**Ultrasonic tool holder for diamond turning, 100 kHz**

**Who and why**
- For a builder of ultra-precision lathes, which will fit it to its own machines. Its customers turn optical moulds in steel, where a diamond in steady contact wears out quickly. The tool must vibrate so that the edge leaves the steel in every cycle.

**Performance**
- 100 kHz; cutting speeds up to 100 m/min
- Cutting force up to 5 N, downward on the edge
- For deep moulds, the first 40 mm behind the edge stay within 14 mm wide × 18 mm high
- Up to 15 minutes of warm-up is acceptable

**Setting on the machine**
- Centre height ±0.2 mm, settable to 2 µm
- Tool angle about its long axis ±40°
- Alignment about the vertical in any direction
- Settings hold against a knock of 833 N sideways, 24 mm above the tool axis and 59 mm ahead of the mount's centre
- Inserts are changed in place

**Fits to**
- Slide: four M8 threads on a 70 mm circle, 10 mm centring pin; edge 73 mm above the slide; work spindle level
- Insert: ISO 1832 DCGW 070204, single-crystal diamond, M2.5 screw
- Existing generator: trims its own frequency, limited to 50 V peak and 15 W, four-pole GX16 plug, input for a 10 kΩ thermistor
- Dry air at 0.3 bar, 6 mm tube

**Limits**
- 270 long × 125 wide × 160 mm high at every tool angle, without plug and tube
- 6.5 kg
- Coolant mist must stay out of the working parts

**Volume, cost and making**
- 25 a year
- A premium product: precision comes before price
- Made by a precision machine shop. It has no wire erosion, and tooling such as moulds won't pay at this volume

# The design

**How far the edge must swing**

The work turns about a level axis, so at centre height the steel passes the edge vertically. To leave it in every cycle, the edge must at its fastest outrun 100 m/min, or 1.67 m/s. At 100 kHz that takes 1.67 / (2π × 100,000) = 2.65 µm. I design for 3 µm each way, which is good for 113 m/min.

The acceleration is then (628,000)² × 3 µm = 1.2 million m/s². Insert and screw weigh 1.4 g, so if all of that moved as far as the edge, it alone would need 1.7 kN. Four piezo rings, Ø15 × Ø6 × 2 mm, push with about 1.4 N/V, which is 70 N at the generator's 50 V. A direct drive is out, and the tool has to be a resonator.

The simplest resonator is a straight rod with the rings in line behind the tool. It would swing the edge along the barrel, into and out of the finished surface, when the cut runs vertically. So I stand the rings upright in a branch on top. They push a level beam up and down, and the bending wave carries on into a slim blade with the insert at its end.

For power I estimate 5 g of moving mass, referred to the edge, and a quality factor of 700. The loss is 628,000 × ½ × 0.005 × 1.885² / 700 = 8 W. The 15 W limit covers a quality factor down to about 370. Both assumptions need a test.

**Holding a beam that must swing**

The beam may only be held where it stands nearly still. Clamps at the nodes would rub, heat up and shift the tuning whenever they were tightened. I therefore make beam, supports and mounting flange as one piece. Two pairs of webs, 2 and 2.4 mm thick and 24 mm apart, join the beam to a cheek on each side. Nothing is fixed to the cheeks.

The blade is 11.5 × 15 mm, inside the permitted section, and 46 mm of it with the insert stands clear of the cover. A 4 mm slit ending in a Ø7 eye tunes it. The beak under the insert is only 2.2 to 3 mm thick, so it whips at the end of the heavier blade and the edge swings far while little mass moves.

The piece is stainless 420, milled from a block, hardened, ground and polished. Without wire erosion the gaps beside the beam are milled 6 mm wide, and the webs get rounded roots. Each piece will differ a little in frequency. The keel under the beam and the nut on the stack therefore start 0.4 mm long, and are ground while the frequency is watched.

The nut squeezes the rings to 35 MPa: 148 mm² × 35 = 5.2 kN. A bronze foil on top of each ring carries the current, and a PTFE sleeve keeps rings and foils off the stud.

**Tool angle**

The flange is screwed to a collar whose Ø26 spigot turns in a bored post. An upright clamp screw would push the spigot down in its bore and leave its shoulder loose, so the 0.03 mm of play would decide where the edge stands. I lean the M8 screw 30° and let it press a bronze saddle on the flank of a groove. At 10 N m it pushes with 6.25 kN, of which 3.1 kN draws the shoulder home. With friction of 0.15, saddle, bore and shoulder hold 10.6 + 10.5 + 8.9 = 30 N m. The knock asks for 833 N × 24 mm = 20 N m.

A Ø40 spigot would be stiffer, but the post's top is 28 mm above the axis. That would leave 8 mm of steel, too little for screw and saddle. An M4 screw in a slot stops the roll at ±45° and keeps the head from being pulled out.

**Centre height**

A jack screw of 0.5 mm pitch would turn only 1.4° for 2 µm. A bronze wedge of 1 in 20, moved by an M5 screw, gives 0.8 / 20 = 0.04 mm a turn, so 2 µm are 18°. Its ±5 mm of travel lifts the post ±0.25 mm. The screw's head has 0.2 mm of end play, a quarter turn lost on reversing, so height is always set rising.

Disc springs hold the post down on the wedge. An M10 screw at 14 N m then presses the post's pocket with 7 kN against three ground lands on the block inside. About 5.4 kN falls on the side pair, whose centres lie 40 mm apart. One of them lifts only at 2.7 kN × 40 mm = 108 N m.

**Alignment and the bolts nobody can reach**

The slide's M8 threads lie under the post, where no key reaches from above. A wide flange would need another bolt circle. So a plate with a Ø24 pivot is bolted down first, and the post is lowered over it. The block inside the post, which I call the swivel, turns on that pivot.

An M10 screw through the post's back drives a bronze shoe under a 45° cone on the pivot. At 18 N m it pushes with 9 kN, and friction leaves about 6 kN pulling the swivel down. Face, cone and bore together should hold about 55 N m; the knock asks for 833 N × 59 mm = 49 N m. Tipping is easier: 833 N × 85 mm = 71 N m, against 6 kN × 26 mm = 156 N m.

Pivot and spigot are hardened 420, and what rubs on them is bronze or softer steel. The post is stainless 303. Aluminium would save well over a kilogram, but the mass limit doesn't ask for it and steel is three times as stiff.

**Air, wires and covers**

Air enters the post by a bought M5 fitting, passes the spigot's Ø12 bore and a 4 mm hose, and sweeps stack and beam. It leaves round the blade through a gap of 1 to 1.5 mm, about 63 mm² in all. At 30 l/min that is some 8 m/s outward, against the mist. This flow takes up 8 W by warming 13 K.

Four cores run coiled through the same bore, so they can twist with the head. Two carry the drive and two go to a thermistor on the lowest ring. The socket sits in a recess in the post's back. Two slit silicone discs close the bore round hose and cores.

The covers are two halves printed in PA12 and painted, since moulds don't pay. Socket, connectors, screws, springs and rings are bought.

**Assembly and service**

The swivel with shoe and wedge goes into the post from below. The stack is built and preloaded on the resonator, which is tuned on its collar with an insert on. The resonator then comes off again, the seals go into the collar, and it is screwed back on; hose and covers follow. The head slides into the post, then stop screw, saddle and clamp screw go in from above, then board and rear plate, and last the insert. On the machine come plate, post, lock screw and settings. The insert lies between two low flanks under one screw from above, so it changes in place.

**Check against the brief**

- 100 kHz at up to 100 m/min: designed for 113 m/min with the branch upright; to be tested, with each piece tuned. At a tool angle of 40° the swing leans with the tool, so 100 m/min takes 2.65 / cos 40° = 3.5 µm and about 11 W. There the 15 W limit covers a quality factor only down to about 500; also to be tested.
- 15 W and 50 V: estimated 8 W and 18 V with the branch upright, 11 W and 21 V at 40°; to be tested. My upper estimate, 12 W upright, makes 16 W at 40°, so the moving mass must come down.
- 5 N on the edge: to be tested. I estimate 0.5 µm of give per newton, from a slim blade on thin webs. The steady part is set out with the height. Changes as the force varies, up to 2.5 µm, stay open: the buyer must say what he allows.
- Slim nose: met, 11.5 × 15 mm over 46 mm, against 14 × 18 over 40.
- Height: range met, ±0.25 mm for ±0.2; 2 µm setting to be tested.
- Tool angle: met, ±45° for ±40°. Alignment: met, all round.
- Knock: to be tested. The tool-angle clamp has half as much again in hand, the pivot lock only about a tenth. That rests on assumed friction, so the lock needs more torque, and shoe and pocket floor a strength sum for it.
- Insert change in place: met.
- Slide (M8 on 70 mm, Ø10 pin), edge height (73 mm), insert (DCGW 070204), generator plug (GX16-4), thermistor (10 kΩ) and air tube (6 mm): met. Whether 0.3 bar drives 30 l/min through the hose's 2.5 mm bore has to be worked out.
- Size: met, 241 × 110 × about 140 mm, of 270 × 125 × 160. At 45° the branch reaches 54 mm sideways, inside the foot's 55.
- Mass: met, no more than 5.7 kg of 6.5.
- Mist: to be tested. The post's open key holes and the 0.5 mm gap under its foot need plugs and a seal, which aren't in the model yet.
- Warm-up: to be tested; I expect ten minutes. If the beam warms 16 K, 100 mm of steel grows about 16 µm, so the tool must be touched on warm.
- 25 a year without moulds or wire erosion: met.
- Cost: not costed.

Two weak spots matter most. The insert's screw works against up to 1.9 kN, at the 3.5 µm that a tool angle of 40° takes, about 570 MPa in an M2.5 thread, so its seat is the first thing to test. Its preload must exceed that pull, and the fatigue of screw and beak must be calculated before release. Other vibration modes lie within a few kilohertz of the working one, which makes the tuning skilled handwork.

design.py (build123d, millimetres) builds the pieces and their assembly, and ends with product, the parts list, where each made piece names the folder of its shop programs. Its other words: bodies: what moves as one, the first standing still; joins: how the copies of a body hold; joints: a tree, each at 0 in the pose drawn; after: joints that move first; holds_by: the pair that keeps a setting, or hand, or load; stops: copies that meet at the end of a range; couples: gears, screws, belts and cables; followers: pushed along until they touch; springs: their two ends; cables: drawn only; order: each copy with the way it comes from, and how far; show: about six seconds of the product at work; stands: false if it is held, hung or bolted down; mounted: what a wall, door or bench holds; comes_out: pulls right out; tube: a soft hose that may be pinched shut; flexes: a piece that bends as the hinge; part_of: the larger machine; in_place: wound, tied or threaded where it sits; yearly: how many are made in a year; spec: the ratings, loads, sizes and flows of such a product; aside: pushed off its place meanwhile; drives: what moves each axis; tools: tool points with their payload. Part 1 of 2:

FILE: design.py
"""Ultrasonic tool holder for diamond turning, 100 kHz.

x runs along the barrel toward the work. The post's pieces stand on the machine slide, z = 0; swivel and wedge have their origin
in the middle of the slope between them, and the head's pieces on the roll axis, over the middle of the post.
"""

import functools
import math

from build123d import *


# Post
AXIS_Z = 73  # height of the roll axis, and of the cutting edge
POST_D, POST_TOP, POST_FLATS = 92, 101, 59
FOOT_D, FOOT_GAP, RIM_TOP = 110, 0.5, 9.5
FLARE_R = 40
FLARE_TOP = RIM_TOP + math.sqrt(FLARE_R**2 - (FLARE_R - (FOOT_D - POST_D) / 2) ** 2)
RUNOUT_R, RUNOUT_Z = 18, 43  # the flats end in a radius below this height
EDGE = 0.5  # chamfer on edges and lead-ins
BREAK = 0.3  # chamfer on the rims of the top and rear recesses, the key holes and the plunger's way
MOUTH_D, SHOULDER_X = 48.6, 38.5
BORE_D = 26  # H7, right through; leaves room above it for the clamp screw and its saddle's guide
REAR_D, REAR_X = 44, -34  # recess for the rear plate
CLAMP_X, CLAMP_RECESS_D, CLAMP_RECESS = 33, 19, 2.5
KEEPER_X, KEEPER_RECESS_D, KEEPER_RECESS = 18.5, 7, 1.2
NOTCH_W = 4  # the two recesses run into each other
RECESS_D, RECESS_TOP = 90, 14  # over the adapter plate
POCKET_L, POCKET_W, POCKET_R, CEILING = 78, 54, 12, 43  # over swivel and wedge
LOCK_KEY_HOLE, HEIGHT_KEY_HOLE = 11, 9  # in the post's back: the lock screw goes in by one, and a key reaches the height screw by the other
AIR_X, AIR_TAP_DEPTH = -11, 6.5  # port for the cooling air, in the far flat

# Adapter plate: bolted to the slide from above, with four of the machine's ISO 4762 M8; the post is then lowered on its pivot
ADAPTER_D, ADAPTER_T, ADAPTER_RELIEF_D, ADAPTER_RELIEF = 89, 12, 44, 0.3
BASE_PCD, BASE_M, BASE_HEAD_D, BASE_HEAD_DEPTH = 70, 8, 14.5, 8.2
BASE_ANGLES = (45, 135, 225, 315)
CENTRE_PIN_D, CENTRE_PIN_DEPTH = 10, 8  # H7, for the slide's centring pin
PIVOT_BORE, PIVOT_TOP, PIVOT_LEAD = 24, 32, 3  # the land between cone and lead-in bears the lock's side thrust on the swivel's bore
PIVOT_D = PIVOT_BORE - 0.03
NECK_D, NECK_LOW, NECK_HIGH = 16, 17.5, 23.5  # the pivot widens at 45 degrees above its neck

# Alignment: the swivel turns all round on the pivot. The lock screw, at 18 N m, drives a shoe under the pivot's cone, which draws the swivel
# down with 6 kN and holds 55 N m. It pushes below the cone, so the shoe stands flat on the pocket's floor, which is 6 thick
SWIVEL_L, SWIVEL_W, SWIVEL_R, SWIVEL_TOP = 76, 52, 13, 33
LOCK_M, LOCK_L, LOCK_DOG_D, LOCK_DOG_L, LOCK_Z, LOCK_TAP_DEPTH, LOCK_DRILL_DEPTH = 10, 20, 7, 5, 21.5, 18, 20.3
SHOE_BACK, SHOE_NOSE, SHOE_W, SHOE_LOW, SHOE_TOP, SHOE_CORNER = -18.5, -7.5, 11.9, 18, 31, 1.6
SHOE_CLEAR, SHOE_CONE_R = 0.5, 12.2  # it touches the pivot on the cone alone
SHOE_TRAVEL = 4.5  # drawn back so far, it lets the pivot pass
SHOE_POCKET_W, SHOE_POCKET_R = 12, 2.5
SHOE_POCKET_BACK = SHOE_BACK - SHOE_TRAVEL
# With the post off its pivot, a lug on the shoe's far side meets the end of a bay in the pocket, both at 45 degrees. That keeps the shoe
# out of the bore, and the chamfer under its nose within reach of the pivot's lead-in
SHOE_LUG_X, SHOE_LUG_H, SHOE_LUG_R, SHOE_LEAD = -14.5, 2, 1.5, 2
SHOE_OVERRUN, SHOE_BAY, SHOE_STOP_R = 0.8, 3, 2  # past the locked place; the bay's depth, and the radius on its edge
SHOE_STOP_X = SHOE_LUG_X + SHOE_OVERRUN

# Centre height: the post stands on a wedge of 1 in 20, which the height screw moves, 0.04 mm of height a turn.
# Disc springs keep it down on the wedge with 1.4 to 2 kN
SLOPE = math.degrees(math.atan(1 / 20))
WEDGE_L, WEDGE_W, WEDGE_R, WEDGE_TRAVEL = 64, 50, 11, 5  # each way
WEDGE_T = CEILING - SWIVEL_TOP
LIFT = WEDGE_TRAVEL * math.sin(math.radians(SLOPE))  # 0.25 each way: twice what ISO 1832 class G inserts differ by
FORK_W, FORK_END, FORK_R = 19, -19, 3
WEDGE_WINDOW_X, WEDGE_WINDOW_L, WEDGE_WINDOW_W = 3, 18, 12
HEIGHT_M, HEIGHT_L, HEIGHT_Z, HEIGHT_KEY_Z = 5, 25, 5, 36
CRADLE_FRONT, CRADLE_WALL, CRADLE_W, CRADLE_H = -25, 4, 16, 8  # on the swivel: it traps the height screw's head
CRADLE_SLOT, CRADLE_SLOT_FLOOR, CRADLE_GAP, CRADLE_GAP_FLOOR = 5.2, 2, 5.2, 0.5  # the head has 0.2 of end play, so the height is set rising
TIES = [(20, 16), (-20, -16)]  # two shoulder screws, ISO 7379, guide the wedge and carry the springs; they clear the swivel
TIE_D, TIE_L, TIE_M, TIE_THREAD_L, TIE_NECK_D, TIE_NECK_L, TIE_HEAD_D, TIE_HEAD_H = 8, 25, 6, 11, 4.6, 2.6, 13, 5.5
TIE_HOLE, TIE_CLEAR, TIE_SEAT, TIE_TAP_DEPTH, TIE_DRILL_DEPTH = TIE_D + 0.03, 8.4, 2, 15, 18
TIE_SLOT_W = TIE_D + 0.1
TIE_SLOT_L = 2 * WEDGE_TRAVEL * math.cos(math.radians(SLOPE)) + TIE_D
DISCS, DISC_D, DISC_BORE, DISC_T, DISC_POCKET_D = 6, 16, 8.2, 0.9, 16.5  # DIN 2093 A 16, stacked turn about
DISCS_FREE, DISCS_FITTED = 7.5, 6.2
DISCS_Z = CEILING + TIE_SEAT - TIE_L

# Height lock: a screw in the post, at 14 N m, presses the walls of its pocket on three ground lands of the swivel, two at the near side and one in front,
# with 7 kN. No play is left, and the post holds 110 N m about the pivot. Eased, it lets the post slide up and down on the same lands
GRIP_M, GRIP_L, GRIP_Z, GRIP_ANGLE = 10, 16, 23, 130
GRIP_SEAT, GRIP_SEAT_D = 30, 12  # a spot face in the swivel, so far from the pivot's axis
LAND_H, LAND_RUNOUT_R, SIDE_RELIEF, FRONT_RELIEF = (POCKET_W - SWIVEL_W) / 2, 8, 11, 10  # the reliefs start to run out so far from the middle

# Collar and spigot
COLLAR_D, COLLAR_END = 48, 74
SPIGOT_D, SPIGOT_END, SPIGOT_LEAD = BORE_D - 0.03, SHOULDER_X - 43, 1
CABLE_BORE = 12  # passes the harness with its plug, and the cooling air
SEALS, SEAL_D, SEAL_T, SEAL_RECESS_D, SEAL_RECESS = 2, 17, 1, 17.6, 1.6  # two discs, which the flange squeezes a fifth
SEAL_ROW, SEAL_HOLE, SEAL_SLIT = -2, 0.8, 0.15  # they grip each core, and slip over the finished harness by slits from opposite sides
QUENCH_R = 0.5  # inside corners of what is hardened
NOSE_D, NOSE_END = 40, 79
ORING_D, ORING_CORD, ORING_X, ORING_GROOVE = 38, 1.5, 76.5, 2

# Tool-angle clamp and stop
ROLL = 45  # degrees each way
HOLDING_TORQUE = 20e3  # N mm on the collar; the clamp screw at 10 N m holds 30 N m
# Screw and saddle lean, and stand square on the flank of the spigot's groove, so the saddle doesn't press on its guide.
# They draw the collar's ground shoulder home with 3 kN: that face, not the spigot's play, sets the edge
CLAMP_M, CLAMP_L, CLAMP_LEAN, CLAMP_DEPTH, CLAMP_TAP_DEPTH = 8, 8, 30, 16.4, 11.4  # both depths from the middle of the recess's floor
CLAMP_SPOT_D, CLAMP_SPOT = 8.5, 2.6  # a spot face, square to the screw, on which drill and tap start
CONTACT_X = CLAMP_X - CLAMP_DEPTH * math.sin(math.radians(CLAMP_LEAN))
CONTACT_R = POST_TOP - CLAMP_RECESS - AXIS_Z - CLAMP_DEPTH * math.cos(math.radians(CLAMP_LEAN))
GROOVE_D, GROOVE_END = 18.5, 31
FLANK_X, FLANK_END = (CONTACT_X + (CONTACT_R - d / 2) / math.tan(math.radians(CLAMP_LEAN)) for d in (SPIGOT_D, GROOVE_D))
SADDLE_BORE, SADDLE_L, SADDLE_SKIRT, SADDLE_EDGE = 6.8, 7, 0.6, 0.2  # the bore is reamed, H7
SADDLE_D = SADDLE_BORE - 0.05
# A spring plunger's pin runs in the saddle's keyway. It clocks the saddle, which goes in no other way round; the keyway's end keeps it
# out of the bore; and when drawing the head has pushed the saddle back, the pin's friction holds it there
KEYWAY_W, KEYWAY_FLOOR, KEYWAY_END = 1.6, 2.3, 6.1
PLUNGER_M, PLUNGER_L, PLUNGER_NOSE, PLUNGER_STROKE, PLUNGER_SLOT, PLUNGER_SLOT_DEPTH = 4, 15, 1.5, 1.5, 0.6, 0.7
PLUNGER_Y, PLUNGER_UP, PLUNGER_WAY = 3.5, 4.8, 12  # its nose end, from the saddle's axis and above the flank; the depth of its way in, from the far flat
PLUNGER_PRESSED = KEYWAY_FLOOR + PLUNGER_STROKE - PLUNGER_Y
KEEPER_M, KEEPER_L, KEEPER_DOG_D, KEEPER_DOG_L, KEEPER_BITE = 4, 12, 2.5, 2, 1.3
KEEPER_TOP = AXIS_Z + BORE_D / 2 - KEEPER_BITE + KEEPER_L
STOP_W, STOP_FLOOR = 3, 7.2
STOP_HALF = SPIGOT_D / 2 * math.sin(math.radians(ROLL) + math.asin(KEEPER_DOG_D / SPIGOT_D))

# Resonator: the blade
BLADE_T, BLADE_TOP, BLADE_BOTTOM = 11.5, 6, -9
BEAM_Z = (BLADE_TOP + BLADE_BOTTOM) / 2
BLADE_END, TOP_CHAMFER, BOTTOM_CHAMFER = 173, 2.5, 1.2
SLIT_W, SLIT_Z, EYE_D, EYE_X = 4, -3, 7, 164.5
SLIT_X = 138  # a tuning size
BEAK_ROOT, BEAK_END = 174.7, 182.2
BEAK_LOW, BEAK_HIGH = -5.4, -4.6  # its underside rises, but leaves the insert screw a diameter of thread
SEAT_R, BEAK_R = 0.5, 1.6  # at the beak's root, above and below
LEDGE_H, LEDGE_END, APEX_W = 1.1, 178.3, 2  # two low flanks locate the insert; upright, they touch it with their top edges
PULL_BACK = 0.1  # the screw stands behind the insert's hole, and draws it into the flanks
# Resonator: slit, keel, tail, stem and nut put one mode at 100 kHz, with stack and insert on, in which the edge swings along the cut and the webs stand nearly still.
# The light beak and the insert whip at the end of the heavy blade: the edge swings five times as far as any point of the limbs, so little mass moves with it.
# With the flange held, slit, webs and cheeks keep every other mode 1 kHz away.
# The generator locks on the working mode; within 2 kHz, the collar's modes counted, no other takes a sixth as much stroke from the stack.
# Keel and nut are made long by the trimming stock, and ground until the frequency is met and the swing leans less than the insert's clearance
TAIL_X, TAIL_END, TRIM = 92.4, 101.3, 0.4
KEEL_X, KEEL_END, KEEL_Z = 110.3, 115.3, -12.5
STEM_X, STEM_W, STEM_R = 113, 9.5, 4.5
HEAD_Z, SEAT_Z = 33.7, 40.3
STUD_M, STUD_PITCH, STUD_ROOT_R = 5, 0.5, 0.4
# Resonator: the frame, joined to the beam by a web each side at two nodes; nothing is fixed to its cheeks
NODES, WEBS, GAP = (104.9, 128.9), (2, 2.4), 6  # milled round-ended, where wire erosion leaves flat webs
FLANGE_D, FLANGE_W, FLANGE_H, FLANGE_END, FLANGE_BORE = 44, 39, 34, 85, 14
GAPS = list(zip([FLANGE_END, *(x + t / 2 for x, t in zip(NODES, WEBS))], [*(x - t / 2 for x, t in zip(NODES, WEBS)), BLADE_END]))
CHEEK_END, CHEEK_TIP = 132.1, 14.4
WAIST_X, WAIST, WAIST_R = 92, 16.7, 8
FRAME_TOP, FRAME_LOW = 11, -12.5  # cheeks and beam are as deep as the covers and the frame screws' key allow
# Knee and toe are tuning sizes: they keep the cheeks' own modes above the working one, so that the cheeks draw no power from it
CHEEK_HIP, CHEEK_KNEE, CHEEK_TOE, CHEEK_R = 101, 111, 119.5, 4  # where their slopes start and end
CHANNEL_W = 24  # between the cheeks, under the webs: the lower frame screws and their key pass here
SEAT_SLOT_L, SEAT_SLOT_W = 28, 5  # along the flange: it leaves those screws' heads a flat seat
FRAME_M, FRAME_SCREW_L, FRAME_DRILL_DEPTH, FRAME_TAP_DEPTH = 4, 12, 11, 8
FRAME_SCREWS = [(y, z) for y in (-8, 8) for z in (-13.4, 13.4)]
DOWEL_D, DOWEL_L, DOWEL_IN, DOWEL_HOLE_DEPTH = 3, 10, 6, 8
DOWEL_PRESS, DOWEL_PLAY = 0.03, 0.02  # tight in the collar, free in the flange
DOWELS = [(0, -12), (0, 12)]

# Piezo stack
RINGS, RING_D, RING_BORE, RING_T = 4, 15, 6, 2
FOIL_T, TAG_W, TAG_R, TAG_HOLE, TAG_ANGLE = 0.2, 3, 9.5, 1.2, 30
POT_SKIN, POT_END = 0.5, 1  # silicone over the tags, their solder and the leads' ends, against fatigue
NTC_W, NTC_T, NTC_H, NTC_ANGLE = 2.4, 1.5, 1.8, 42  # the thermistor, on the lowest ring
STACK_TOP = SEAT_Z + RINGS * (RING_T + FOIL_T)
SLEEVE_D, SLEEVE_BORE, SLEEVE_L = 5.95, 5.05, 8.3
NUT_H, NUT_FLATS, NUT_FLATS_H = 6.5, 13, 3  # tightened to 5.2 kN, which is 35 MPa on the rings
STUD_TOP = STACK_TOP + NUT_H - 0.5
STUD_THREAD_Z = STACK_TOP - 1.5
DRIVE_VOLTS, MOST_VOLTS = 23, 50  # peak: the most that 3 microns at the edge take with a quality factor of 700, and the generator's limit
STACK_OHMS, STACK_FORCE = 21, 1.4  # at resonance; N a volt when blocked

# Insert and its seat: ISO 1832 DCGW 070204, with the edge on the roll axis
INSERT_X, INSERT_IC, INSERT_T, INSERT_ANGLE, INSERT_RELIEF, INSERT_NOSE_R = 180, 6.35, 2.38, 55, 7, 0.4
INSERT_HOLE, INSERT_M, INSERT_SCREW_L, INSERT_HEAD_D, INSERT_HEAD_RIM, INSERT_HEAD_Z = 2.8, 2.5, 5, 3.6, 0.3, 0.12
DIAMOND_L, DIAMOND_T = 2.6, 1.2
TIP_X = INSERT_X + (INSERT_IC / 2 - INSERT_NOSE_R) / math.sin(math.radians(INSERT_ANGLE / 2)) + INSERT_NOSE_R
POCKET_APEX = INSERT_X - (INSERT_IC / 2 - (INSERT_T - LEDGE_H) * math.tan(math.radians(INSERT_RELIEF))) / math.sin(math.radians(INSERT_ANGLE / 2))

# Covers: two halves that meet on the upright middle plane
BARREL_D, BARREL_X, SNOUT_D, SNOUT_X, DOME = 50, 74.2, 38.4, 137, 3.2
BRANCH_X, BRANCH_D, BRANCH_FLATS, BRANCH_TOP, BRANCH_BLEND = 112, 28.5, 20, 66.5, 6
BRANCH_RUNOUT_R, BRANCH_RUNOUT_Z = 7, 34.5
WINDOW_W, WINDOW_TOP, WINDOW_BOTTOM, WINDOW_R = 13.5, 7, -10.5, 0.8
COVER_EDGE_R = 0.8
LUG_X, LUG_Z, SNOUT_SCREW_X, SNOUT_SCREW_Z, CAP_SCREW_Z = 82, 21, 132.3, 16.7, 63.3
COVER_SCREWS = [(BRANCH_X, CAP_SCREW_Z), (LUG_X, LUG_Z), (LUG_X, -LUG_Z), (SNOUT_SCREW_X, SNOUT_SCREW_Z), (SNOUT_SCREW_X, -SNOUT_SCREW_Z)]
COVER_M, COVER_SCREW_L, COVER_GRIP = 1.6, 8, 4.5
COVER_HOLE, COVER_HEAD_HOLE = 2.1, 3.5  # shank and head have 0.5 of room, for the scatter between two printed halves
LUG_D, LUG_W, SCALLOP_D, SCALLOP_Z = 5.4, 21, 11, -24.2  # under the barrel, round the lower rear screw
WALL, FLAT_WALL, ROOM_TOP = 1.8, 1.6, 60
LIP_BORE, LIP_END, BULKHEAD_X, BOSS_D = 40.4, 78.8, 133.2, 5.6
PAD_PLAY, PAD_END = 0.15, 89  # pads beside the flange's flats
ANCHORS, ANCHOR_PAD_H, ANCHOR_PAD_END = [(82, -5.5), (82, 5.5)], 19, 86  # two countersunk screws fix the far cover to the flange without play
ANCHOR_M, ANCHOR_L, ANCHOR_HEAD_D, ANCHOR_Y, ANCHOR_TAP_DEPTH, ANCHOR_DRILL_DEPTH = 3, 8, 6.72, 23.2, 5.5, 7.5
BUSH_D, BUSH_L = 2.6, 3  # heat-set inserts
PEGS, PEG_D, PEG_L = [(135.8, -13.8), (118.5, CAP_SCREW_Z)], 2, 2  # the first lines up the window's halves
PEG_HOLE, PEG_SLOT_L = PEG_D + 2 * PAD_PLAY, 3.3  # the second lies in a slot that points at the first, so the halves may differ in length

# Cooling: 30 l/min of dry air at 0.3 bar pass from the post through the spigot and a hose, sweep the stack and the beam,
# and leave round the blade, which keeps the mist out
HOSE_D, HOSE_BORE, HOSE_GRIP = 4, 2.5, 0.1
HOSE_START, HOSE_Z, HOSE_X, HOSE_R, HOSE_TOP = 73, 3.2, 102.6, 12, 31
HOSE_BEND_X, HOSE_RISE = 83.8, 40  # it climbs over the tail at this angle
SHELF_Z, SHELF_T, SHELF_FRONT, SHELF_SLOT_L, SHELF_SLOT_W = 24.6, 3, 106, 11.4, 1.1  # in the covers: it holds hose and leads off the resonator
PUSH_IN_FITTING_TUBE = 6  # tube outside diameter
PUSH_IN_FITTING_D = 5  # thread diameter, major
PUSH_IN_FITTING_PITCH = 0.8  # thread pitch
PUSH_IN_FITTING_LT = 4  # thread length
PUSH_IN_FITTING_HEX = 12  # width across flats
PUSH_IN_FITTING_HEX_H = 4  # height of the hexagon
PUSH_IN_FITTING_BODY = 11.8  # body diameter
PUSH_IN_FITTING_H = 16.5  # height of the body over the seat
PUSH_IN_FITTING_COLLAR = 2.5  # height of the release collar over the body
PUSH_IN_FITTING_INSERT = 17  # depth that the tube goes in, from the collar's top
PUSH_IN_FITTING_ORIFICE = 2.5  # narrowest bore

# Terminal board, socket and leads
BOARD_D, BOARD_T, BOARD_PIN_HOLE = 25, 1.6, 1.7  # soldered on the socket's pins
SPACER_D, SPACER_BORE, SPACER_L, SPACER_EDGE = 6, 3.2, 2, 0.2  # nylon, caged by the four pins: it sets the board off the socket
HEADER_Z, POLES, POLE_PITCH, POLE_HOLE = 9.5, 4, 2, 0.75  # JST PH; its tails stand outside the socket's shell
POLE_Y = [((POLES - 1) / 2 - i) * POLE_PITCH for i in range(POLES)]
HEADER_W, HEADER_T, HEADER_H, HEADER_OFFSET, PLUG_IN, PLUG_OUT = 9.9, 4.5, 6, 0.55, 4.9, 2
WIRE_D, LINK_D = 1, 0.6
COIL_R, COIL_X, COIL_PITCH, COIL_TURNS = 4, -2, 16, 4  # the harness's slack, in the spigot: it twists with the head, and lets the rear plate out to be unplugged
REAR_PLATE_D, REAR_PLATE_T, REAR_PCD, REAR_M, REAR_SCREW_L = 43.6, 2, 34, 3, 6
REAR_DRILL_DEPTH, REAR_TAP_DEPTH = 8.5, 6
REAR_SCREWS = [(p.position.X, p.position.Y) for p in PolarLocations(REAR_PCD / 2, 4, 45)]
SOCKET_M, SOCKET_HOLE, SOCKET_FRONT, SOCKET_BACK, SOCKET_BORE = 16, 16.2, 11.5, 7.5, 13.2  # GX16-4
SOCKET_FLANGE_D, SOCKET_FLANGE_T, SOCKET_NUT, SOCKET_NUT_T = 19, 2.5, 18, 2
SOCKET_PCD, SOCKET_PIN_D, SOCKET_PIN_L, SOCKET_TAIL = 7.6, 1.5, 21.5, 4.5
BOARD_X = REAR_X + SOCKET_BACK + SPACER_L

# Metric threads: pitch, tap drill, clearance hole; ISO 4762 head and key
PITCH = {1.6: 0.35, 2.5: 0.45, 3: 0.5, 4: 0.7, 5: 0.8, 6: 1, 8: 1.25, 10: 1.5}
CORE = {2.5: 2.05, 3: 2.5, 4: 3.3, 5: 4.2, 6: 5, 8: 6.8, 10: 8.5}
CLEAR = {1.6: 1.9, 3: 3.4, 4: 4.5, 8: 9}
CAP_HEAD = {1.6: (3, 1.5), 3: (5.5, 2.5), 4: (7, 3), 5: (8.5, 4)}

UP = (Align.CENTER, Align.CENTER, Align.MIN)
DOWN = (Align.CENTER, Align.CENTER, Align.MAX)
INCLINE = Plane.XY.rotated((0, -SLOPE, 0))  # between swivel and wedge; it rises toward the work
ON_FLANK = Pos(CONTACT_X, 0, AXIS_Z + CONTACT_R) * Rot(0, CLAMP_LEAN, 0)  # the middle of the saddle's face; z runs up the clamp screw
ON_SEAT = Rot(0, 0, GRIP_ANGLE) * Pos(GRIP_SEAT, 0, GRIP_Z) * Rot(0, 90, 0)  # the height lock's tip; z runs out along its screw


def across(x, z=0):
    """The plane across the barrel at x; its own axes are y and z, and it faces the work."""
    return Plane.YZ.offset(x).shift_origin((x, 0, z))


def make_post():
    with BuildPart() as post:
        with BuildSketch(Plane.XZ):
            with BuildLine():
                Polyline((FOOT_D / 2, RIM_TOP), (FOOT_D / 2, FOOT_GAP + EDGE), (FOOT_D / 2 - EDGE, FOOT_GAP), (RECESS_D / 2 + EDGE, FOOT_GAP),
                         (RECESS_D / 2, FOOT_GAP + EDGE), (RECESS_D / 2, RECESS_TOP), (0, RECESS_TOP), (0, POST_TOP),
                         (POST_D / 2, POST_TOP), (POST_D / 2, FLARE_TOP))
                RadiusArc((POST_D / 2, FLARE_TOP), (FOOT_D / 2, RIM_TOP), -FLARE_R)
            make_face()
        revolve(axis=Axis.Z)
        with BuildSketch(Plane.YZ):  # the two flats
            with Locations((POST_FLATS / 2, RUNOUT_Z - RUNOUT_R)):
                RectangleRounded(POST_D, 2 * POST_TOP, RUNOUT_R, align=Align.MIN)
            mirror(about=Plane.YZ)
        extrude(amount=FOOT_D, both=True, mode=Mode.SUBTRACT)
        chamfer(post.faces().sort_by(Axis.Z)[-1].edges(), EDGE)
        with BuildSketch(Plane.XY.offset(AXIS_Z)):  # mouth, bore and rear recess
            Polygon((POST_D, 0), (POST_D, MOUTH_D / 2), (SHOULDER_X, MOUTH_D / 2), (SHOULDER_X, BORE_D / 2 + EDGE), (SHOULDER_X - EDGE, BORE_D / 2),
                    (REAR_X, BORE_D / 2), (REAR_X, REAR_D / 2), (-POST_D, REAR_D / 2), (-POST_D, 0), align=None)
        revolve(axis=Axis((0, 0, AXIS_Z), (1, 0, 0)), mode=Mode.SUBTRACT)
        chamfer(post.edges(Select.NEW).filter_by(GeomType.BSPLINE).sort_by(Axis.X)[0], BREAK)
        with Locations((CLAMP_X, 0, POST_TOP)):
            Hole(CLAMP_RECESS_D / 2, CLAMP_RECESS)
        with Locations(ON_FLANK * Pos(0, 0, CLAMP_DEPTH)):
            Hole(CLAMP_SPOT_D / 2, CLAMP_SPOT)
            CounterBoreHole(SADDLE_BORE / 2, CLAMP_M / 2, CLAMP_TAP_DEPTH, CLAMP_DEPTH + SADDLE_SKIRT)
        with Locations(ON_FLANK * Pos(0, POST_FLATS / 2, PLUNGER_UP) * Rot(-90, 0, 0)):
            CounterBoreHole(PLUNGER_M / 2, CLEAR[PLUNGER_M] / 2, PLUNGER_WAY, POST_FLATS / 2 - PLUNGER_M / 2)
            CounterSinkHole(CLEAR[PLUNGER_M] / 2, CLEAR[PLUNGER_M] / 2 + BREAK, PLUNGER_WAY, 90)
        with Locations((KEEPER_X, 0, POST_TOP)):
            CounterBoreHole(KEEPER_M / 2, KEEPER_RECESS_D / 2, KEEPER_RECESS, POST_TOP - AXIS_Z)
        with BuildSketch(Plane.XY.offset(POST_TOP)):
            with Locations(((KEEPER_X + CLAMP_X) / 2, 0)):
                Rectangle(CLAMP_X - KEEPER_X, NOTCH_W)
        extrude(amount=-KEEPER_RECESS, mode=Mode.SUBTRACT)
        chamfer(post.faces().sort_by(Axis.Z)[-1].inner_wires()[0].edges(), BREAK)
        with BuildSketch(Plane.XY.offset(RECESS_TOP)):
            RectangleRounded(POCKET_L, POCKET_W, POCKET_R)
        extrude(amount=CEILING - RECESS_TOP, mode=Mode.SUBTRACT)
        for d, depth in ((TIE_HOLE, TIE_SEAT), (TIE_M, TIE_TAP_DEPTH), (CORE[TIE_M], TIE_DRILL_DEPTH)):
            with BuildSketch(Plane.XY.offset(CEILING)):
                with Locations(*TIES):
                    Circle(d / 2)
            extrude(amount=depth, mode=Mode.SUBTRACT)
        with BuildSketch(Plane.YZ):
            for d, z in ((LOCK_KEY_HOLE, LOCK_Z), (HEIGHT_KEY_HOLE, HEIGHT_KEY_Z)):
                with Locations((0, z)):
                    Circle(d / 2)
        extrude(amount=-FOOT_D, mode=Mode.SUBTRACT)
        chamfer(post.edges(Select.NEW).filter_by(GeomType.BSPLINE), BREAK)
        with Locations(ON_SEAT):
            Cylinder(GRIP_M / 2, FOOT_D / 2, align=UP, mode=Mode.SUBTRACT)
        with Locations(Pos(AIR_X, POST_FLATS / 2, AXIS_Z) * Rot(-90, 0, 0)):
            CounterBoreHole(CORE[PUSH_IN_FITTING_D] / 2, PUSH_IN_FITTING_D / 2, AIR_TAP_DEPTH, POST_FLATS / 2)
        for d, depth in ((REAR_M, REAR_TAP_DEPTH), (CORE[REAR_M], REAR_DRILL_DEPTH)):
            with BuildSketch(across(REAR_X, AXIS_Z)):
                with Locations(*REAR_SCREWS):
                    Circle(d / 2)
            extrude(amount=depth, mode=Mode.SUBTRACT)
    return post.part


def make_adapter_plate():
    rim, pivot, neck, floor = ADAPTER_D / 2, PIVOT_D / 2, NECK_D / 2, ADAPTER_T - ADAPTER_RELIEF
    with BuildPart() as plate:
        with BuildSketch(Plane.XZ) as section:
            Polygon((0, 0), (rim - EDGE, 0), (rim, EDGE), (rim, ADAPTER_T - EDGE), (rim - EDGE, ADAPTER_T), (ADAPTER_RELIEF_D / 2, ADAPTER_T),
                    (ADAPTER_RELIEF_D / 2, floor), (pivot, floor), (pivot, NECK_LOW), (neck, NECK_LOW), (neck, NECK_HIGH), (pivot, NECK_HIGH + pivot - neck),
                    (pivot, PIVOT_TOP - PIVOT_LEAD), (pivot - PIVOT_LEAD, PIVOT_TOP), (0, PIVOT_TOP), align=None)
            fillet(section.vertices().filter_by(lambda v: v.X == neck or (v.X, v.Y) == (pivot, floor)), QUENCH_R)
        revolve(axis=Axis.Z)
        with Locations((0, 0, ADAPTER_T)):
            with PolarLocations(BASE_PCD / 2, len(BASE_ANGLES), BASE_ANGLES[0]):
                CounterBoreHole(CLEAR[BASE_M] / 2, BASE_HEAD_D / 2, BASE_HEAD_DEPTH)
        Cylinder(CENTRE_PIN_D / 2, CENTRE_PIN_DEPTH, align=UP, mode=Mode.SUBTRACT)
    return plate.part


def make_swivel():
    """Turns on the adapter plate, and carries the wedge on its slope"""
    underside = Plane.XY.offset(ADAPTER_T - SWIVEL_TOP)
    with BuildPart() as swivel:
        with BuildSketch(underside):
            with Locations((LAND_H / 2, -LAND_H / 2)):
                RectangleRounded(SWIVEL_L + LAND_H, SWIVEL_W + LAND_H, SWIVEL_R)
            with Locations((0, -SWIVEL_W / 2 - LAND_RUNOUT_R)):  # reliefs leave the three lands standing
                SlotCenterToCenter(2 * SIDE_RELIEF, 2 * LAND_RUNOUT_R, mode=Mode.SUBTRACT)
            with Locations((SWIVEL_L / 2 + LAND_RUNOUT_R, 0)):
                with GridLocations(0, 2 * FRONT_RELIEF + SWIVEL_R, 1, 2):
                    SlotCenterToCenter(SWIVEL_R, 2 * LAND_RUNOUT_R, rotation=90, mode=Mode.SUBTRACT)
        extrude(amount=CEILING - ADAPTER_T)
        with BuildSketch(INCLINE):  # the slope, round the cradle
            Rectangle(2 * SWIVEL_L, 2 * SWIVEL_W)
            with Locations((CRADLE_FRONT, 0)):
                Rectangle(SWIVEL_L, CRADLE_W, align=(Align.MAX, Align.CENTER), mode=Mode.SUBTRACT)
        extrude(amount=2 * WEDGE_T, mode=Mode.SUBTRACT)
        with Locations(INCLINE):
            with Locations((CRADLE_FRONT, 0, CRADLE_H)):
                Box(SWIVEL_L, SWIVEL_W, WEDGE_T, align=UP, mode=Mode.SUBTRACT)
            with Locations((CRADLE_FRONT, 0, CRADLE_SLOT_FLOOR)):
                Box(SWIVEL_L, CRADLE_SLOT, WEDGE_T, align=UP, mode=Mode.SUBTRACT)
            with Locations((CRADLE_FRONT - CRADLE_WALL - CRADLE_GAP / 2, 0, CRADLE_GAP_FLOOR)):
                Box(CRADLE_GAP, SWIVEL_W, WEDGE_T, align=UP, mode=Mode.SUBTRACT)
        with Locations(underside.location * Rot(180, 0, 0)):
            Hole(PIVOT_BORE / 2)
        chamfer(swivel.faces().sort_by(Axis.Z)[0].inner_wires()[0].edges(), EDGE)
        for d, depth in ((DISC_POCKET_D, DISCS_Z + DISCS_FITTED - ADAPTER_T), (TIE_CLEAR, CEILING - ADAPTER_T)):
            with BuildSketch(underside):
                with Locations(*TIES):
                    Circle(d / 2)
            extrude(amount=depth, mode=Mode.SUBTRACT)
        with BuildSketch(Plane.XY.offset(SHOE_LOW - SWIVEL_TOP)) as pocket:  # the shoe's pocket, with the bay for its lug
            side = SHOE_POCKET_W / 2
            Polygon((SHOE_POCKET_BACK, -side), (SHOE_NOSE, -side), (SHOE_NOSE, side), (SHOE_STOP_X, side), (SHOE_STOP_X - SHOE_BAY, side + SHOE_BAY),
                    (SHOE_POCKET_BACK, side + SHOE_BAY), align=None)
            stop, *corners = pocket.vertices().sort_by_distance((SHOE_STOP_X, side))
            fillet(corners, SHOE_POCKET_R)
            fillet(pocket.vertices().sort_by_distance(stop)[0], SHOE_STOP_R)
        extrude(amount=SWIVEL_TOP - SHOE_LOW, mode=Mode.SUBTRACT)
        with Locations(Pos(-SWIVEL_L / 2, 0, LOCK_Z - SWIVEL_TOP) * Rot(0, -90, 0)):
            CounterBoreHole(CORE[LOCK_M] / 2, LOCK_M / 2, LOCK_TAP_DEPTH, LOCK_DRILL_DEPTH)
        with Locations(Pos(0, 0, -SWIVEL_TOP) * ON_SEAT):
            Cylinder(GRIP_SEAT_D / 2, GRIP_L, align=UP, mode=Mode.SUBTRACT)
    return swivel.part


def make_lock_shoe():
    """Lies captive in a pocket of the swivel, which the wedge covers"""
    nose, wall, cone, side = NECK_D / 2 + SHOE_CLEAR, PIVOT_BORE / 2 + SHOE_CLEAR, NECK_HIGH - NECK_D / 2, SHOE_W / 2
    with BuildPart() as shoe:
        with BuildSketch(Plane.XY.offset(SHOE_LOW)) as plan:
            Polygon((SHOE_BACK, -side), (SHOE_NOSE, -side), (SHOE_NOSE, side), (SHOE_LUG_X, side), (SHOE_LUG_X - SHOE_LUG_H, side + SHOE_LUG_H),
                    (SHOE_BACK, side + SHOE_LUG_H), align=None)
            chamfer(plan.vertices().group_by(Axis.X)[0], SHOE_CORNER)
            fillet(plan.vertices().sort_by_distance((SHOE_LUG_X, side))[0], SHOE_LUG_R)
        extrude(amount=SHOE_TOP - SHOE_LOW)
        with BuildSketch(Plane.XZ):
            Polygon((0, SHOE_LOW), (nose + SHOE_LEAD, SHOE_LOW), (nose, SHOE_LOW + SHOE_LEAD), (nose, cone + nose), (SHOE_CONE_R, cone + SHOE_CONE_R),
                    (wall, cone + SHOE_CONE_R), (wall, SHOE_TOP), (0, SHOE_TOP), align=None)
        revolve(axis=Axis.Z, mode=Mode.SUBTRACT)
    return shoe.part


def make_height_wedge():
    """Its slots' ends stop it on the tie screws"""
    with BuildPart() as wedge:
        with BuildSketch(Plane.XY.offset(WEDGE_T)):
            RectangleRounded(WEDGE_L, WEDGE_W, WEDGE_R)
            with Locations((FORK_END, 0)):
                RectangleRounded(WEDGE_L, FORK_W, FORK_R, align=(Align.MAX, Align.CENTER), mode=Mode.SUBTRACT)
            with Locations((WEDGE_WINDOW_X, 0)):
                RectangleRounded(WEDGE_WINDOW_L, WEDGE_WINDOW_W, FORK_R, mode=Mode.SUBTRACT)
            with Locations(*TIES):
                SlotOverall(TIE_SLOT_L, TIE_SLOT_W, mode=Mode.SUBTRACT)
        extrude(amount=-2 * WEDGE_T)
        split(bisect_by=INCLINE)
        with BuildSketch(Plane(INCLINE.location * across(WEDGE_WINDOW_X, HEIGHT_Z).location)):
            Circle(HEIGHT_M / 2)
        extrude(amount=-WEDGE_L, mode=Mode.SUBTRACT)
    return wedge.part


def make_collar():
    spigot, collar_r, nose, groove = SPIGOT_D / 2, COLLAR_D / 2, NOSE_D / 2, ORING_GROOVE / 2
    with BuildPart() as collar:
        with BuildSketch() as section:
            Polygon((SPIGOT_END, CABLE_BORE / 2 + EDGE), (SPIGOT_END + EDGE, CABLE_BORE / 2), (NOSE_END - SEAL_RECESS, CABLE_BORE / 2),
                    (NOSE_END - SEAL_RECESS, SEAL_RECESS_D / 2), (NOSE_END, SEAL_RECESS_D / 2), (NOSE_END, nose - EDGE), (NOSE_END - EDGE, nose), (ORING_X + groove, nose), (ORING_X + groove, ORING_D / 2), (ORING_X - groove, ORING_D / 2),
                    (ORING_X - groove, nose), (COLLAR_END, nose), (COLLAR_END, collar_r - EDGE), (COLLAR_END - EDGE, collar_r),
                    (SHOULDER_X + EDGE, collar_r), (SHOULDER_X, collar_r - EDGE), (SHOULDER_X, spigot), (GROOVE_END + EDGE, spigot), (GROOVE_END, spigot - EDGE),
                    (GROOVE_END, GROOVE_D / 2), (FLANK_END, GROOVE_D / 2), (FLANK_X, spigot), (SPIGOT_END + SPIGOT_LEAD, spigot), (SPIGOT_END, spigot - SPIGOT_LEAD), align=None)
            fillet(section.vertices().filter_by(lambda v: v.Y == GROOVE_D / 2 or (v.X, v.Y) == (SHOULDER_X, spigot)), QUENCH_R)
        revolve(axis=Axis.X)
        with BuildPart(mode=Mode.SUBTRACT) as slot:  # the retaining screw's slot; its ends stop the roll
            with BuildSketch(Plane.XY.offset(STOP_FLOOR)):
                with Locations((KEEPER_X, 0)):
                    SlotOverall(2 * STOP_HALF, STOP_W, rotation=90)
            extrude(amount=spigot)
            fillet(slot.edges().group_by(Axis.Z)[0], QUENCH_R)
        with Locations(across(NOSE_END)):
            with Locations(*FRAME_SCREWS):
                CounterBoreHole(CORE[FRAME_M] / 2, FRAME_M / 2, FRAME_TAP_DEPTH, FRAME_DRILL_DEPTH)
            with Locations(*DOWELS):
                Hole((DOWEL_D - DOWEL_PRESS) / 2, DOWEL_HOLE_DEPTH)
    return collar.part


def make_clamp_saddle():
    """A keyed plug, hollowed to the groove's flank"""
    roll_axis = ON_FLANK.inverse() * Pos(0, 0, AXIS_Z)
    with BuildPart() as saddle:
        with Locations((0, 0, -SADDLE_SKIRT)):
            Cylinder(SADDLE_D / 2, SADDLE_SKIRT + SADDLE_L, align=UP)
        chamfer(saddle.edges().group_by(Axis.Z)[-1], SADDLE_EDGE)
        with Locations(roll_axis * Pos(FLANK_X - EDGE, 0, 0) * Rot(0, 90, 0)):
            slope = math.tan(math.radians(CLAMP_LEAN))
            Cone(SPIGOT_D / 2 + EDGE * slope, GROOVE_D / 2, FLANK_END - FLANK_X + EDGE, align=UP, mode=Mode.SUBTRACT)
        with BuildSketch(Plane.XZ.offset(-KEYWAY_FLOOR)):
            SlotOverall(2 * KEYWAY_END, KEYWAY_W, rotation=90)
        extrude(amount=-SADDLE_D, mode=Mode.SUBTRACT)
    return saddle.part

def make_resonator():
    """One piece: flange, two cheeks, four webs, the beam with its keel and slit blade, and the driver's stem and stud."""
    half, slope = BLADE_T / 2, math.tan(math.radians(INSERT_ANGLE / 2))
    beak_tip, ledge, stem_front = half - (BEAK_END - BEAK_ROOT) * slope, LEDGE_H - INSERT_T, STEM_X + STEM_W / 2
    with BuildPart() as resonator:
        with BuildSketch() as plan:
            Polygon((FLANGE_END, 0), (BEAK_END, 0), (BEAK_END, beak_tip), (BEAK_ROOT, half), (CHEEK_END + GAP, half),
                    (CHEEK_END, half + GAP / 2), (CHEEK_END, CHEEK_TIP), (WAIST_X, WAIST), (FLANGE_END, FLANGE_W / 2), align=None)
            fillet(plan.vertices().sort_by_distance((WAIST_X, WAIST))[0], WAIST_R)
            for start, end in GAPS:  # between beam and cheek
                with Locations(((start + end) / 2, half + GAP / 2)):
                    SlotOverall(end - start, GAP, mode=Mode.SUBTRACT)
            with Locations((FLANGE_END, 0)):  # the gap behind the tail, and the slot along the flange
                Rectangle(TAIL_X - FLANGE_END, half + GAP / 2, align=Align.MIN, mode=Mode.SUBTRACT)
            with Locations((FLANGE_END + SEAT_SLOT_W / 2, 0)):
                SlotOverall(SEAT_SLOT_L, SEAT_SLOT_W, rotation=90, mode=Mode.SUBTRACT)
            mirror(about=Plane.XZ)
        extrude(amount=FLANGE_H / 2, both=True)
        with BuildSketch(Plane.XZ) as side:  # the cheeks' outline, which runs on as the blade's
            Polygon((FLANGE_END, FLANGE_H / 2), (CHEEK_HIP, FRAME_TOP), (stem_front, FRAME_TOP), (stem_front, BLADE_TOP), (BEAK_END, BLADE_TOP),
                    (BEAK_END, FLANGE_H), (FLANGE_END, FLANGE_H), align=None)
            Polygon((FLANGE_END, -FLANGE_H), (BEAK_END, -FLANGE_H), (BEAK_END, BLADE_BOTTOM), (CHEEK_TOE, BLADE_BOTTOM), (CHEEK_KNEE, FRAME_LOW), (FLANGE_END, FRAME_LOW), align=None)
            for x, z, radius in ((CHEEK_HIP, FRAME_TOP, CHEEK_R), (stem_front, BLADE_TOP, STEM_R), (CHEEK_TOE, BLADE_BOTTOM, CHEEK_R), (FLANGE_END, FRAME_LOW, QUENCH_R)):
                fillet(side.vertices().sort_by_distance((x, z))[0], radius)
        extrude(amount=FLANGE_W, both=True, mode=Mode.SUBTRACT)
        with BuildSketch(Plane.XZ):  # the tail is no higher than the blade
            with Locations((TAIL_END, BLADE_TOP)):
                RectangleRounded(TAIL_END - FLANGE_END, FLANGE_H, QUENCH_R, align=(Align.MAX, Align.MIN))
        extrude(amount=half + GAP / 2, both=True, mode=Mode.SUBTRACT)
        with BuildSketch(across(FLANGE_END + SEAT_SLOT_W / 2, BLADE_BOTTOM)):  # the channel between the cheeks
            RectangleRounded(CHANNEL_W, FLANGE_H, QUENCH_R, align=(Align.CENTER, Align.MAX))
        extrude(amount=CHEEK_END - FLANGE_END, mode=Mode.SUBTRACT)
        with BuildSketch(Plane.XZ) as keel:  # it puts the beam's nodes on the webs
            with Locations(((KEEL_X + KEEL_END) / 2, BLADE_BOTTOM)):
                Rectangle(KEEL_END - KEEL_X, BLADE_BOTTOM - KEEL_Z, align=(Align.CENTER, Align.MAX))
                Rectangle(KEEL_END - KEEL_X + 4 * QUENCH_R, QUENCH_R, align=(Align.CENTER, Align.MIN))
            fillet([keel.vertices().sort_by_distance((x, BLADE_BOTTOM))[0] for x in (KEEL_X, KEEL_END)], QUENCH_R)
        extrude(amount=half, both=True)
        with BuildSketch(Plane.XZ) as nose:  # the insert's seat, the beak's underside and the keyhole slit
            Polygon((BLADE_END - TOP_CHAMFER, BLADE_TOP), (BLADE_END, BLADE_TOP - TOP_CHAMFER), (BLADE_END, ledge), (LEDGE_END, ledge), (LEDGE_END, -INSERT_T),
                    (BEAK_END, -INSERT_T), (BEAK_END, BLADE_TOP), align=None)
            Polygon((BLADE_END - BOTTOM_CHAMFER, BLADE_BOTTOM), (BEAK_END, BLADE_BOTTOM), (BEAK_END, BEAK_HIGH), (BLADE_END, BEAK_LOW),
                    (BLADE_END, BLADE_BOTTOM + BOTTOM_CHAMFER), align=None)
            for corner in ((BLADE_END, ledge), (LEDGE_END, -INSERT_T)):
                fillet(nose.vertices().sort_by_distance(corner)[0], SEAT_R)
            fillet(nose.vertices().sort_by_distance((BLADE_END, BEAK_LOW))[0], BEAK_R)
            with Locations(((SLIT_X + EYE_X) / 2, SLIT_Z)):
                SlotCenterToCenter(EYE_X - SLIT_X, SLIT_W)
            with Locations((EYE_X, SLIT_Z)):
                Circle(EYE_D / 2)
        extrude(amount=BLADE_T, both=True, mode=Mode.SUBTRACT)
        with BuildSketch(Plane.XY.offset(-INSERT_T)):  # the insert's pocket, relieved round its rear corner
            Polygon((POCKET_APEX, 0), (BEAK_END, -(BEAK_END - POCKET_APEX) * slope), (BEAK_END, (BEAK_END - POCKET_APEX) * slope), align=None)
            with Locations((BLADE_END + SEAT_R, 0)):
                SlotOverall(INSERT_IC, APEX_W, align=(Align.MIN, Align.CENTER))
        extrude(amount=LEDGE_H, mode=Mode.SUBTRACT)
        with BuildSketch(across(NOSE_END)):
            Rectangle(FLANGE_W, FLANGE_H)
            Circle(FLANGE_BORE / 2, mode=Mode.SUBTRACT)
            with Locations(*FRAME_SCREWS):
                Circle(CLEAR[FRAME_M] / 2, mode=Mode.SUBTRACT)
            with Locations(*DOWELS):
                Circle((DOWEL_D + DOWEL_PLAY) / 2, mode=Mode.SUBTRACT)
        extrude(amount=FLANGE_END - NOSE_END)
        with BuildSketch(across(NOSE_END)):  # the corners of flange and cheeks are rounded off to fit the covers
            Circle(FLANGE_D)
            Circle(FLANGE_D / 2, mode=Mode.SUBTRACT)
        extrude(amount=CHEEK_HIP - NOSE_END, mode=Mode.SUBTRACT)
        with BuildPart():  # the stem: a flat neck, which a spanner holds, under a round head
            with BuildSketch(Plane.XZ):
                with Locations((STEM_X, HEAD_Z)):
                    Rectangle(STEM_W + 2 * STEM_R, HEAD_Z - FRAME_TOP, align=(Align.CENTER, Align.MAX))
                for way, foot in ((-1, FRAME_TOP), (1, BLADE_TOP)):
                    with Locations((STEM_X + way * (STEM_W / 2 + 2 * STEM_R), HEAD_Z)):
                        RectangleRounded(4 * STEM_R, HEAD_Z - foot, STEM_R, align=(Align.CENTER, Align.MAX), mode=Mode.SUBTRACT)
            extrude(amount=half, both=True)
            with BuildSketch(Plane.XY.offset(HEAD_Z - STEM_R)):
                with Locations((STEM_X, 0)):
                    Circle(RING_D)
                    Circle(RING_D / 2, mode=Mode.SUBTRACT)
            extrude(amount=STEM_R, mode=Mode.SUBTRACT)
        with BuildSketch(Plane.XZ.shift_origin((STEM_X, 0, 0))) as head:
            Polygon((0, HEAD_Z), (RING_D / 2, HEAD_Z), (RING_D / 2, SEAT_Z), (STUD_M / 2, SEAT_Z), (STUD_M / 2, STUD_TOP - STUD_PITCH),
                    (STUD_M / 2 - STUD_PITCH, STUD_TOP), (0, STUD_TOP), align=None)
            fillet(head.vertices().sort_by_distance((STUD_M / 2, SEAT_Z))[0], STUD_ROOT_R)
        revolve(axis=Axis((STEM_X, 0, 0), (0, 0, 1)))
        with Locations((INSERT_X - PULL_BACK, 0, -INSERT_T)):
            Hole(INSERT_M / 2)
        with Locations(*[Pos(x, FLANGE_W / 2, z) * Rot(-90, 0, 0) for x, z in ANCHORS]):
            CounterBoreHole(CORE[ANCHOR_M] / 2, ANCHOR_M / 2, ANCHOR_TAP_DEPTH, ANCHOR_DRILL_DEPTH)
    return resonator.part


def make_piezo_ring():
    with BuildPart() as ring:
        Cylinder(RING_D / 2, RING_T, align=UP)
        Hole(RING_BORE / 2)
    return ring.part


def make_electrode():
    """A foil ring with a solder tag"""
    with BuildPart() as electrode:
        with BuildSketch():
            Circle(RING_D / 2)
            with Locations((TAG_R / 2, 0)):
                SlotCenterToCenter(TAG_R, TAG_W)
            Circle(RING_BORE / 2, mode=Mode.SUBTRACT)
            with Locations((TAG_R, 0)):
                Circle(TAG_HOLE / 2, mode=Mode.SUBTRACT)
        extrude(amount=FOIL_T)
    return electrode.part


def make_insulating_sleeve():
    with BuildPart() as sleeve:
        Cylinder(SLEEVE_D / 2, SLEEVE_L, align=UP)
        Hole(SLEEVE_BORE / 2)
    return sleeve.part


def make_back_mass_nut():
    with BuildPart() as nut:
        Cylinder(RING_D / 2, NUT_H, align=UP)
        Hole(STUD_M / 2)
        with BuildSketch(Plane.XY.offset(NUT_H)):
            Circle(RING_D)
            Rectangle(2 * RING_D, NUT_FLATS, mode=Mode.SUBTRACT)
        extrude(amount=-NUT_FLATS_H, mode=Mode.SUBTRACT)
    return nut.part


def barrel_r(x):
    """The barrel narrows along an arc that starts level at the collar."""
    drop, length = (BARREL_D - SNOUT_D) / 2, SNOUT_X - BARREL_X
    arc = (drop**2 + length**2) / (2 * drop)
    return BARREL_D / 2 - arc + math.sqrt(arc**2 - (x - BARREL_X) ** 2)


@functools.cache
def cover_shell():
    """Both covers as one hollow body, before it is parted."""
    with BuildPart() as shell:
        with BuildSketch() as side:
            with BuildLine():
                Polyline((SNOUT_X + DOME, 0), (BARREL_X, 0), (BARREL_X, BARREL_D / 2))
                TangentArc((BARREL_X, BARREL_D / 2), (SNOUT_X, SNOUT_D / 2), tangent=(1, 0))
                TangentArc((SNOUT_X + DOME, 0), (SNOUT_X, SNOUT_D / 2), tangent=(0, 1))
            make_face()
            fillet(side.vertices().filter_by(lambda v: v.Y > 1), COVER_EDGE_R)
        revolve(axis=Axis.X)
        with Locations((BRANCH_X, 0, 0)):
            Cylinder(BRANCH_D / 2, BRANCH_TOP, align=UP)
        fillet(shell.edges().filter_by(GeomType.BSPLINE), BRANCH_BLEND)
        with BuildSketch(Plane.YZ.offset(BRANCH_X)):  # the branch's flats
            with Locations((BRANCH_FLATS / 2, BRANCH_RUNOUT_Z - BRANCH_RUNOUT_R)):
                RectangleRounded(BRANCH_D, BRANCH_TOP, BRANCH_RUNOUT_R, align=Align.MIN)
            mirror(about=Plane.YZ)
        extrude(amount=BRANCH_D, both=True, mode=Mode.SUBTRACT)
        fillet(shell.faces().sort_by(Axis.Z)[-1].edges(), EDGE)
        for way in (1, -1):  # a scallop each side of the lug
            with BuildSketch(Plane.XZ.offset(way * LUG_W / 2)):
                with Locations((LUG_X, SCALLOP_Z)):
                    Circle(SCALLOP_D / 2)
            extrude(amount=way * BARREL_D, mode=Mode.SUBTRACT)
        with BuildSketch(Plane.XZ):
            with Locations((LUG_X, -LUG_Z)):
                Circle(LUG_D / 2)
        extrude(amount=LUG_W / 2, both=True)
        with BuildPart(mode=Mode.SUBTRACT):  # the room inside
            with BuildSketch():
                with BuildLine():
                    wall = [(x, barrel_r(x) - WALL) for x in (LIP_END, BRANCH_X, BULKHEAD_X)]
                    Polyline(wall[0], (LIP_END, LIP_BORE / 2), (BARREL_X, LIP_BORE / 2), (BARREL_X, 0), (BULKHEAD_X, 0), wall[-1])
                    ThreePointArc(*wall)
                make_face()
            revolve(axis=Axis.X)
            with BuildSketch():
                with Locations((BRANCH_X, 0)):
                    Circle(BRANCH_D / 2 - WALL)
                    Rectangle(BRANCH_D, BRANCH_FLATS - 2 * FLAT_WALL, mode=Mode.INTERSECT)
            extrude(amount=ROOM_TOP)
            with BuildSketch(across(LIP_END)):  # pads beside the flange's flats carry the rear screws
                Rectangle(BARREL_D, BARREL_D)
                Rectangle(BARREL_D, FLANGE_H + 2 * PAD_PLAY, mode=Mode.SUBTRACT)
            extrude(amount=PAD_END - LIP_END, mode=Mode.SUBTRACT)
            with BuildSketch(across(LIP_END)):
                Circle(LIP_BORE / 2)
            extrude(amount=NOSE_END + EDGE - LIP_END)
            with BuildSketch(Plane.XZ):  # bosses for the front screws
                with Locations(*COVER_SCREWS[-2:]):
                    Circle(BOSS_D / 2)
            extrude(amount=BARREL_D, both=True, mode=Mode.SUBTRACT)
            with BuildSketch(Plane.XY.offset(SHELF_Z)):  # the shelf, which closes round hose and leads
                with Locations((SHELF_FRONT, 0)):
                    Rectangle(BRANCH_D / 3, BRANCH_D, align=(Align.MAX, Align.CENTER))
                with Locations((HOSE_X, 0)):
                    Circle(HOSE_D / 2, mode=Mode.SUBTRACT)
                    SlotOverall(SHELF_SLOT_L, SHELF_SLOT_W, rotation=90, mode=Mode.SUBTRACT)
            extrude(amount=SHELF_T, mode=Mode.SUBTRACT)
        with BuildSketch(across(BULKHEAD_X)):
            with Locations((0, (WINDOW_TOP + WINDOW_BOTTOM) / 2)):
                RectangleRounded(WINDOW_W, WINDOW_TOP - WINDOW_BOTTOM, WINDOW_R)
        extrude(amount=SNOUT_X + DOME - BULKHEAD_X, mode=Mode.SUBTRACT)
    return shell.part


def make_near_cover():
    with BuildPart() as cover:
        add(cover_shell())
        split(bisect_by=Plane.XZ, keep=Keep.TOP)
        for d, start in ((COVER_HOLE, 0), (COVER_HEAD_HOLE, COVER_GRIP)):
            with BuildSketch(Plane.XZ.offset(start)):
                with Locations(*COVER_SCREWS):
                    Circle(d / 2)
            extrude(amount=BARREL_D / 2, mode=Mode.SUBTRACT)
        with BuildSketch(Plane.XZ):
            with Locations(PEGS[0]):
                Circle(PEG_HOLE / 2)
            with Locations(PEGS[1]):
                SlotOverall(PEG_SLOT_L, PEG_HOLE, rotation=Vector(1, 0).get_angle(Vector(PEGS[1]) - Vector(PEGS[0])))
        extrude(amount=PEG_L + EDGE, mode=Mode.SUBTRACT)
    return cover.part


def make_far_cover():
    with BuildPart() as cover:
        add(cover_shell())
        split(bisect_by=Plane.XZ, keep=Keep.BOTTOM)
        for d, depth in ((BUSH_D, BUSH_L), (CLEAR[COVER_M], COVER_SCREW_L - COVER_GRIP + 1)):
            with BuildSketch(Plane.XZ):
                with Locations(*COVER_SCREWS):
                    Circle(d / 2)
            extrude(amount=-depth, mode=Mode.SUBTRACT)
        with BuildSketch(Plane.XZ):
            with Locations(*PEGS):
                Circle(PEG_D / 2)
        extrude(amount=PEG_L)
        chamfer(cover.edges().group_by(Axis.Y)[0], 0.3)
        with BuildSketch(across(LIP_END)):  # the pad that is screwed to the flange's side
            Circle(BARREL_D / 2 - WALL / 2)
            with Locations((FLANGE_W / 2, 0)):
                Rectangle(BARREL_D, ANCHOR_PAD_H, align=(Align.MIN, Align.CENTER), mode=Mode.INTERSECT)
        extrude(amount=ANCHOR_PAD_END - LIP_END)
        with BuildSketch(across(LIP_END)):
            Circle(LIP_BORE / 2)
        extrude(amount=NOSE_END + EDGE - LIP_END, mode=Mode.SUBTRACT)
        with Locations(*[Pos(x, ANCHOR_Y, z) * Rot(-90, 0, 0) for x, z in ANCHORS]):
            CounterSinkHole(CLEAR[ANCHOR_M] / 2, ANCHOR_HEAD_D / 2, ANCHOR_L, 90)
            Cylinder(ANCHOR_HEAD_D / 2 + PAD_PLAY, 2 * WALL, align=UP, mode=Mode.SUBTRACT)
    return cover.part


def make_harness_seal():
    with BuildPart() as seal:
        with BuildSketch():
            Circle(SEAL_D / 2)
            with Locations((0, HOSE_Z)):
                Circle(HOSE_D / 2 - HOSE_GRIP, mode=Mode.SUBTRACT)
            with Locations(*[(y, SEAL_ROW) for y in POLE_Y]):
                Circle(SEAL_HOLE / 2, mode=Mode.SUBTRACT)
            with Locations((POLE_Y[-1], SEAL_ROW)):
                Rectangle(SEAL_D, SEAL_SLIT, align=(Align.MIN, Align.CENTER), mode=Mode.SUBTRACT)
        extrude(amount=SEAL_T / 2, both=True)
    return seal.part


def make_terminal_board():
    with BuildPart() as board:
        Cylinder(BOARD_D / 2, BOARD_T, align=UP)
        with PolarLocations(SOCKET_PCD / 2, POLES, 45):
            Hole(BOARD_PIN_HOLE / 2)
        with Locations(*[(y, HEADER_Z) for y in POLE_Y]):
            Hole(POLE_HOLE / 2)
    return board.part


def make_rear_plate():
    with BuildPart() as plate:
        Cylinder(REAR_PLATE_D / 2, REAR_PLATE_T, align=UP)
        Hole(SOCKET_HOLE / 2)
        with Locations(*REAR_SCREWS):
            Hole(CLEAR[REAR_M] / 2)
    return plate.part


# Bought parts


def make_cap_screw(m, length):
    """ISO 4762"""
    head, key = CAP_HEAD[m]
    with BuildPart() as screw:
        Cylinder(head / 2, m, align=UP)
        Cylinder(m / 2, length, align=DOWN)
        chamfer(screw.edges().group_by(Axis.Z)[-1] + screw.edges().group_by(Axis.Z)[0], m / 10)
        with BuildSketch(Plane.XY.offset(m)):
            RegularPolygon(key / 2, 6, major_radius=False)
        extrude(amount=-0.55 * m, mode=Mode.SUBTRACT)
    return screw.part


def make_dog_screw(m, length, dog_d, dog_l):
    """ISO 4028"""
    with BuildPart() as screw:
        Cylinder(m / 2, length - dog_l, align=DOWN)
        chamfer(screw.edges().filter_by(GeomType.CIRCLE), m / 16)
        Cylinder(dog_d / 2, length, align=DOWN)
        with BuildSketch():
            RegularPolygon(m / 4, 6, major_radius=False)
        extrude(amount=-0.4 * m, mode=Mode.SUBTRACT)
    return screw.part


def make_set_screw(m, length):
    """ISO 4026"""
    with BuildPart() as screw:
        Cylinder(m / 2, length, align=DOWN)
        chamfer(screw.edges().filter_by(GeomType.CIRCLE), 0.6)
        with BuildSketch():
            RegularPolygon(m / 4, 6, major_radius=False)
        extrude(amount=-0.39 * m, mode=Mode.SUBTRACT)
    return screw.part


def make_plunger_body():
    lip = 0.15 * PLUNGER_M
    with BuildPart() as body:
        Cylinder(PLUNGER_M / 2, PLUNGER_L, align=DOWN)
        chamfer(body.edges().filter_by(GeomType.CIRCLE), 0.1 * PLUNGER_M)
        Hole(PLUNGER_NOSE / 2 + 0.05, lip)
        with Locations((0, 0, -lip)):  # room for the spring
            Cylinder(PLUNGER_NOSE / 2 + 0.08 * PLUNGER_M, 0.7 * PLUNGER_L, align=DOWN, mode=Mode.SUBTRACT)
        with Locations((0, 0, -PLUNGER_L)):
            Box(2 * PLUNGER_M, PLUNGER_SLOT, PLUNGER_SLOT_DEPTH, align=UP, mode=Mode.SUBTRACT)
    return body.part


def make_plunger_pin():
    lip = 0.15 * PLUNGER_M
    with BuildPart() as pin:
        with Locations((0, 0, -lip)):
            Cylinder(PLUNGER_NOSE / 2, lip + PLUNGER_STROKE, align=UP)
            fillet(pin.edges().group_by(Axis.Z)[-1], 0.42 * PLUNGER_NOSE)
            Cylinder(PLUNGER_NOSE / 2 + 0.07 * PLUNGER_M, 0.2 * PLUNGER_M, align=DOWN)
    return pin.part


def make_anchor_screw():
    """ISO 10642"""
    with BuildPart() as screw:
        Cone(ANCHOR_M / 2, ANCHOR_HEAD_D / 2, (ANCHOR_HEAD_D - ANCHOR_M) / 2, align=DOWN)
        Cylinder(ANCHOR_M / 2, ANCHOR_L, align=DOWN)
        chamfer(screw.edges().group_by(Axis.Z)[0], ANCHOR_M / 10)
        with BuildSketch():
            RegularPolygon(1, 6, major_radius=False)
        extrude(amount=-1.3, mode=Mode.SUBTRACT)
    return screw.part
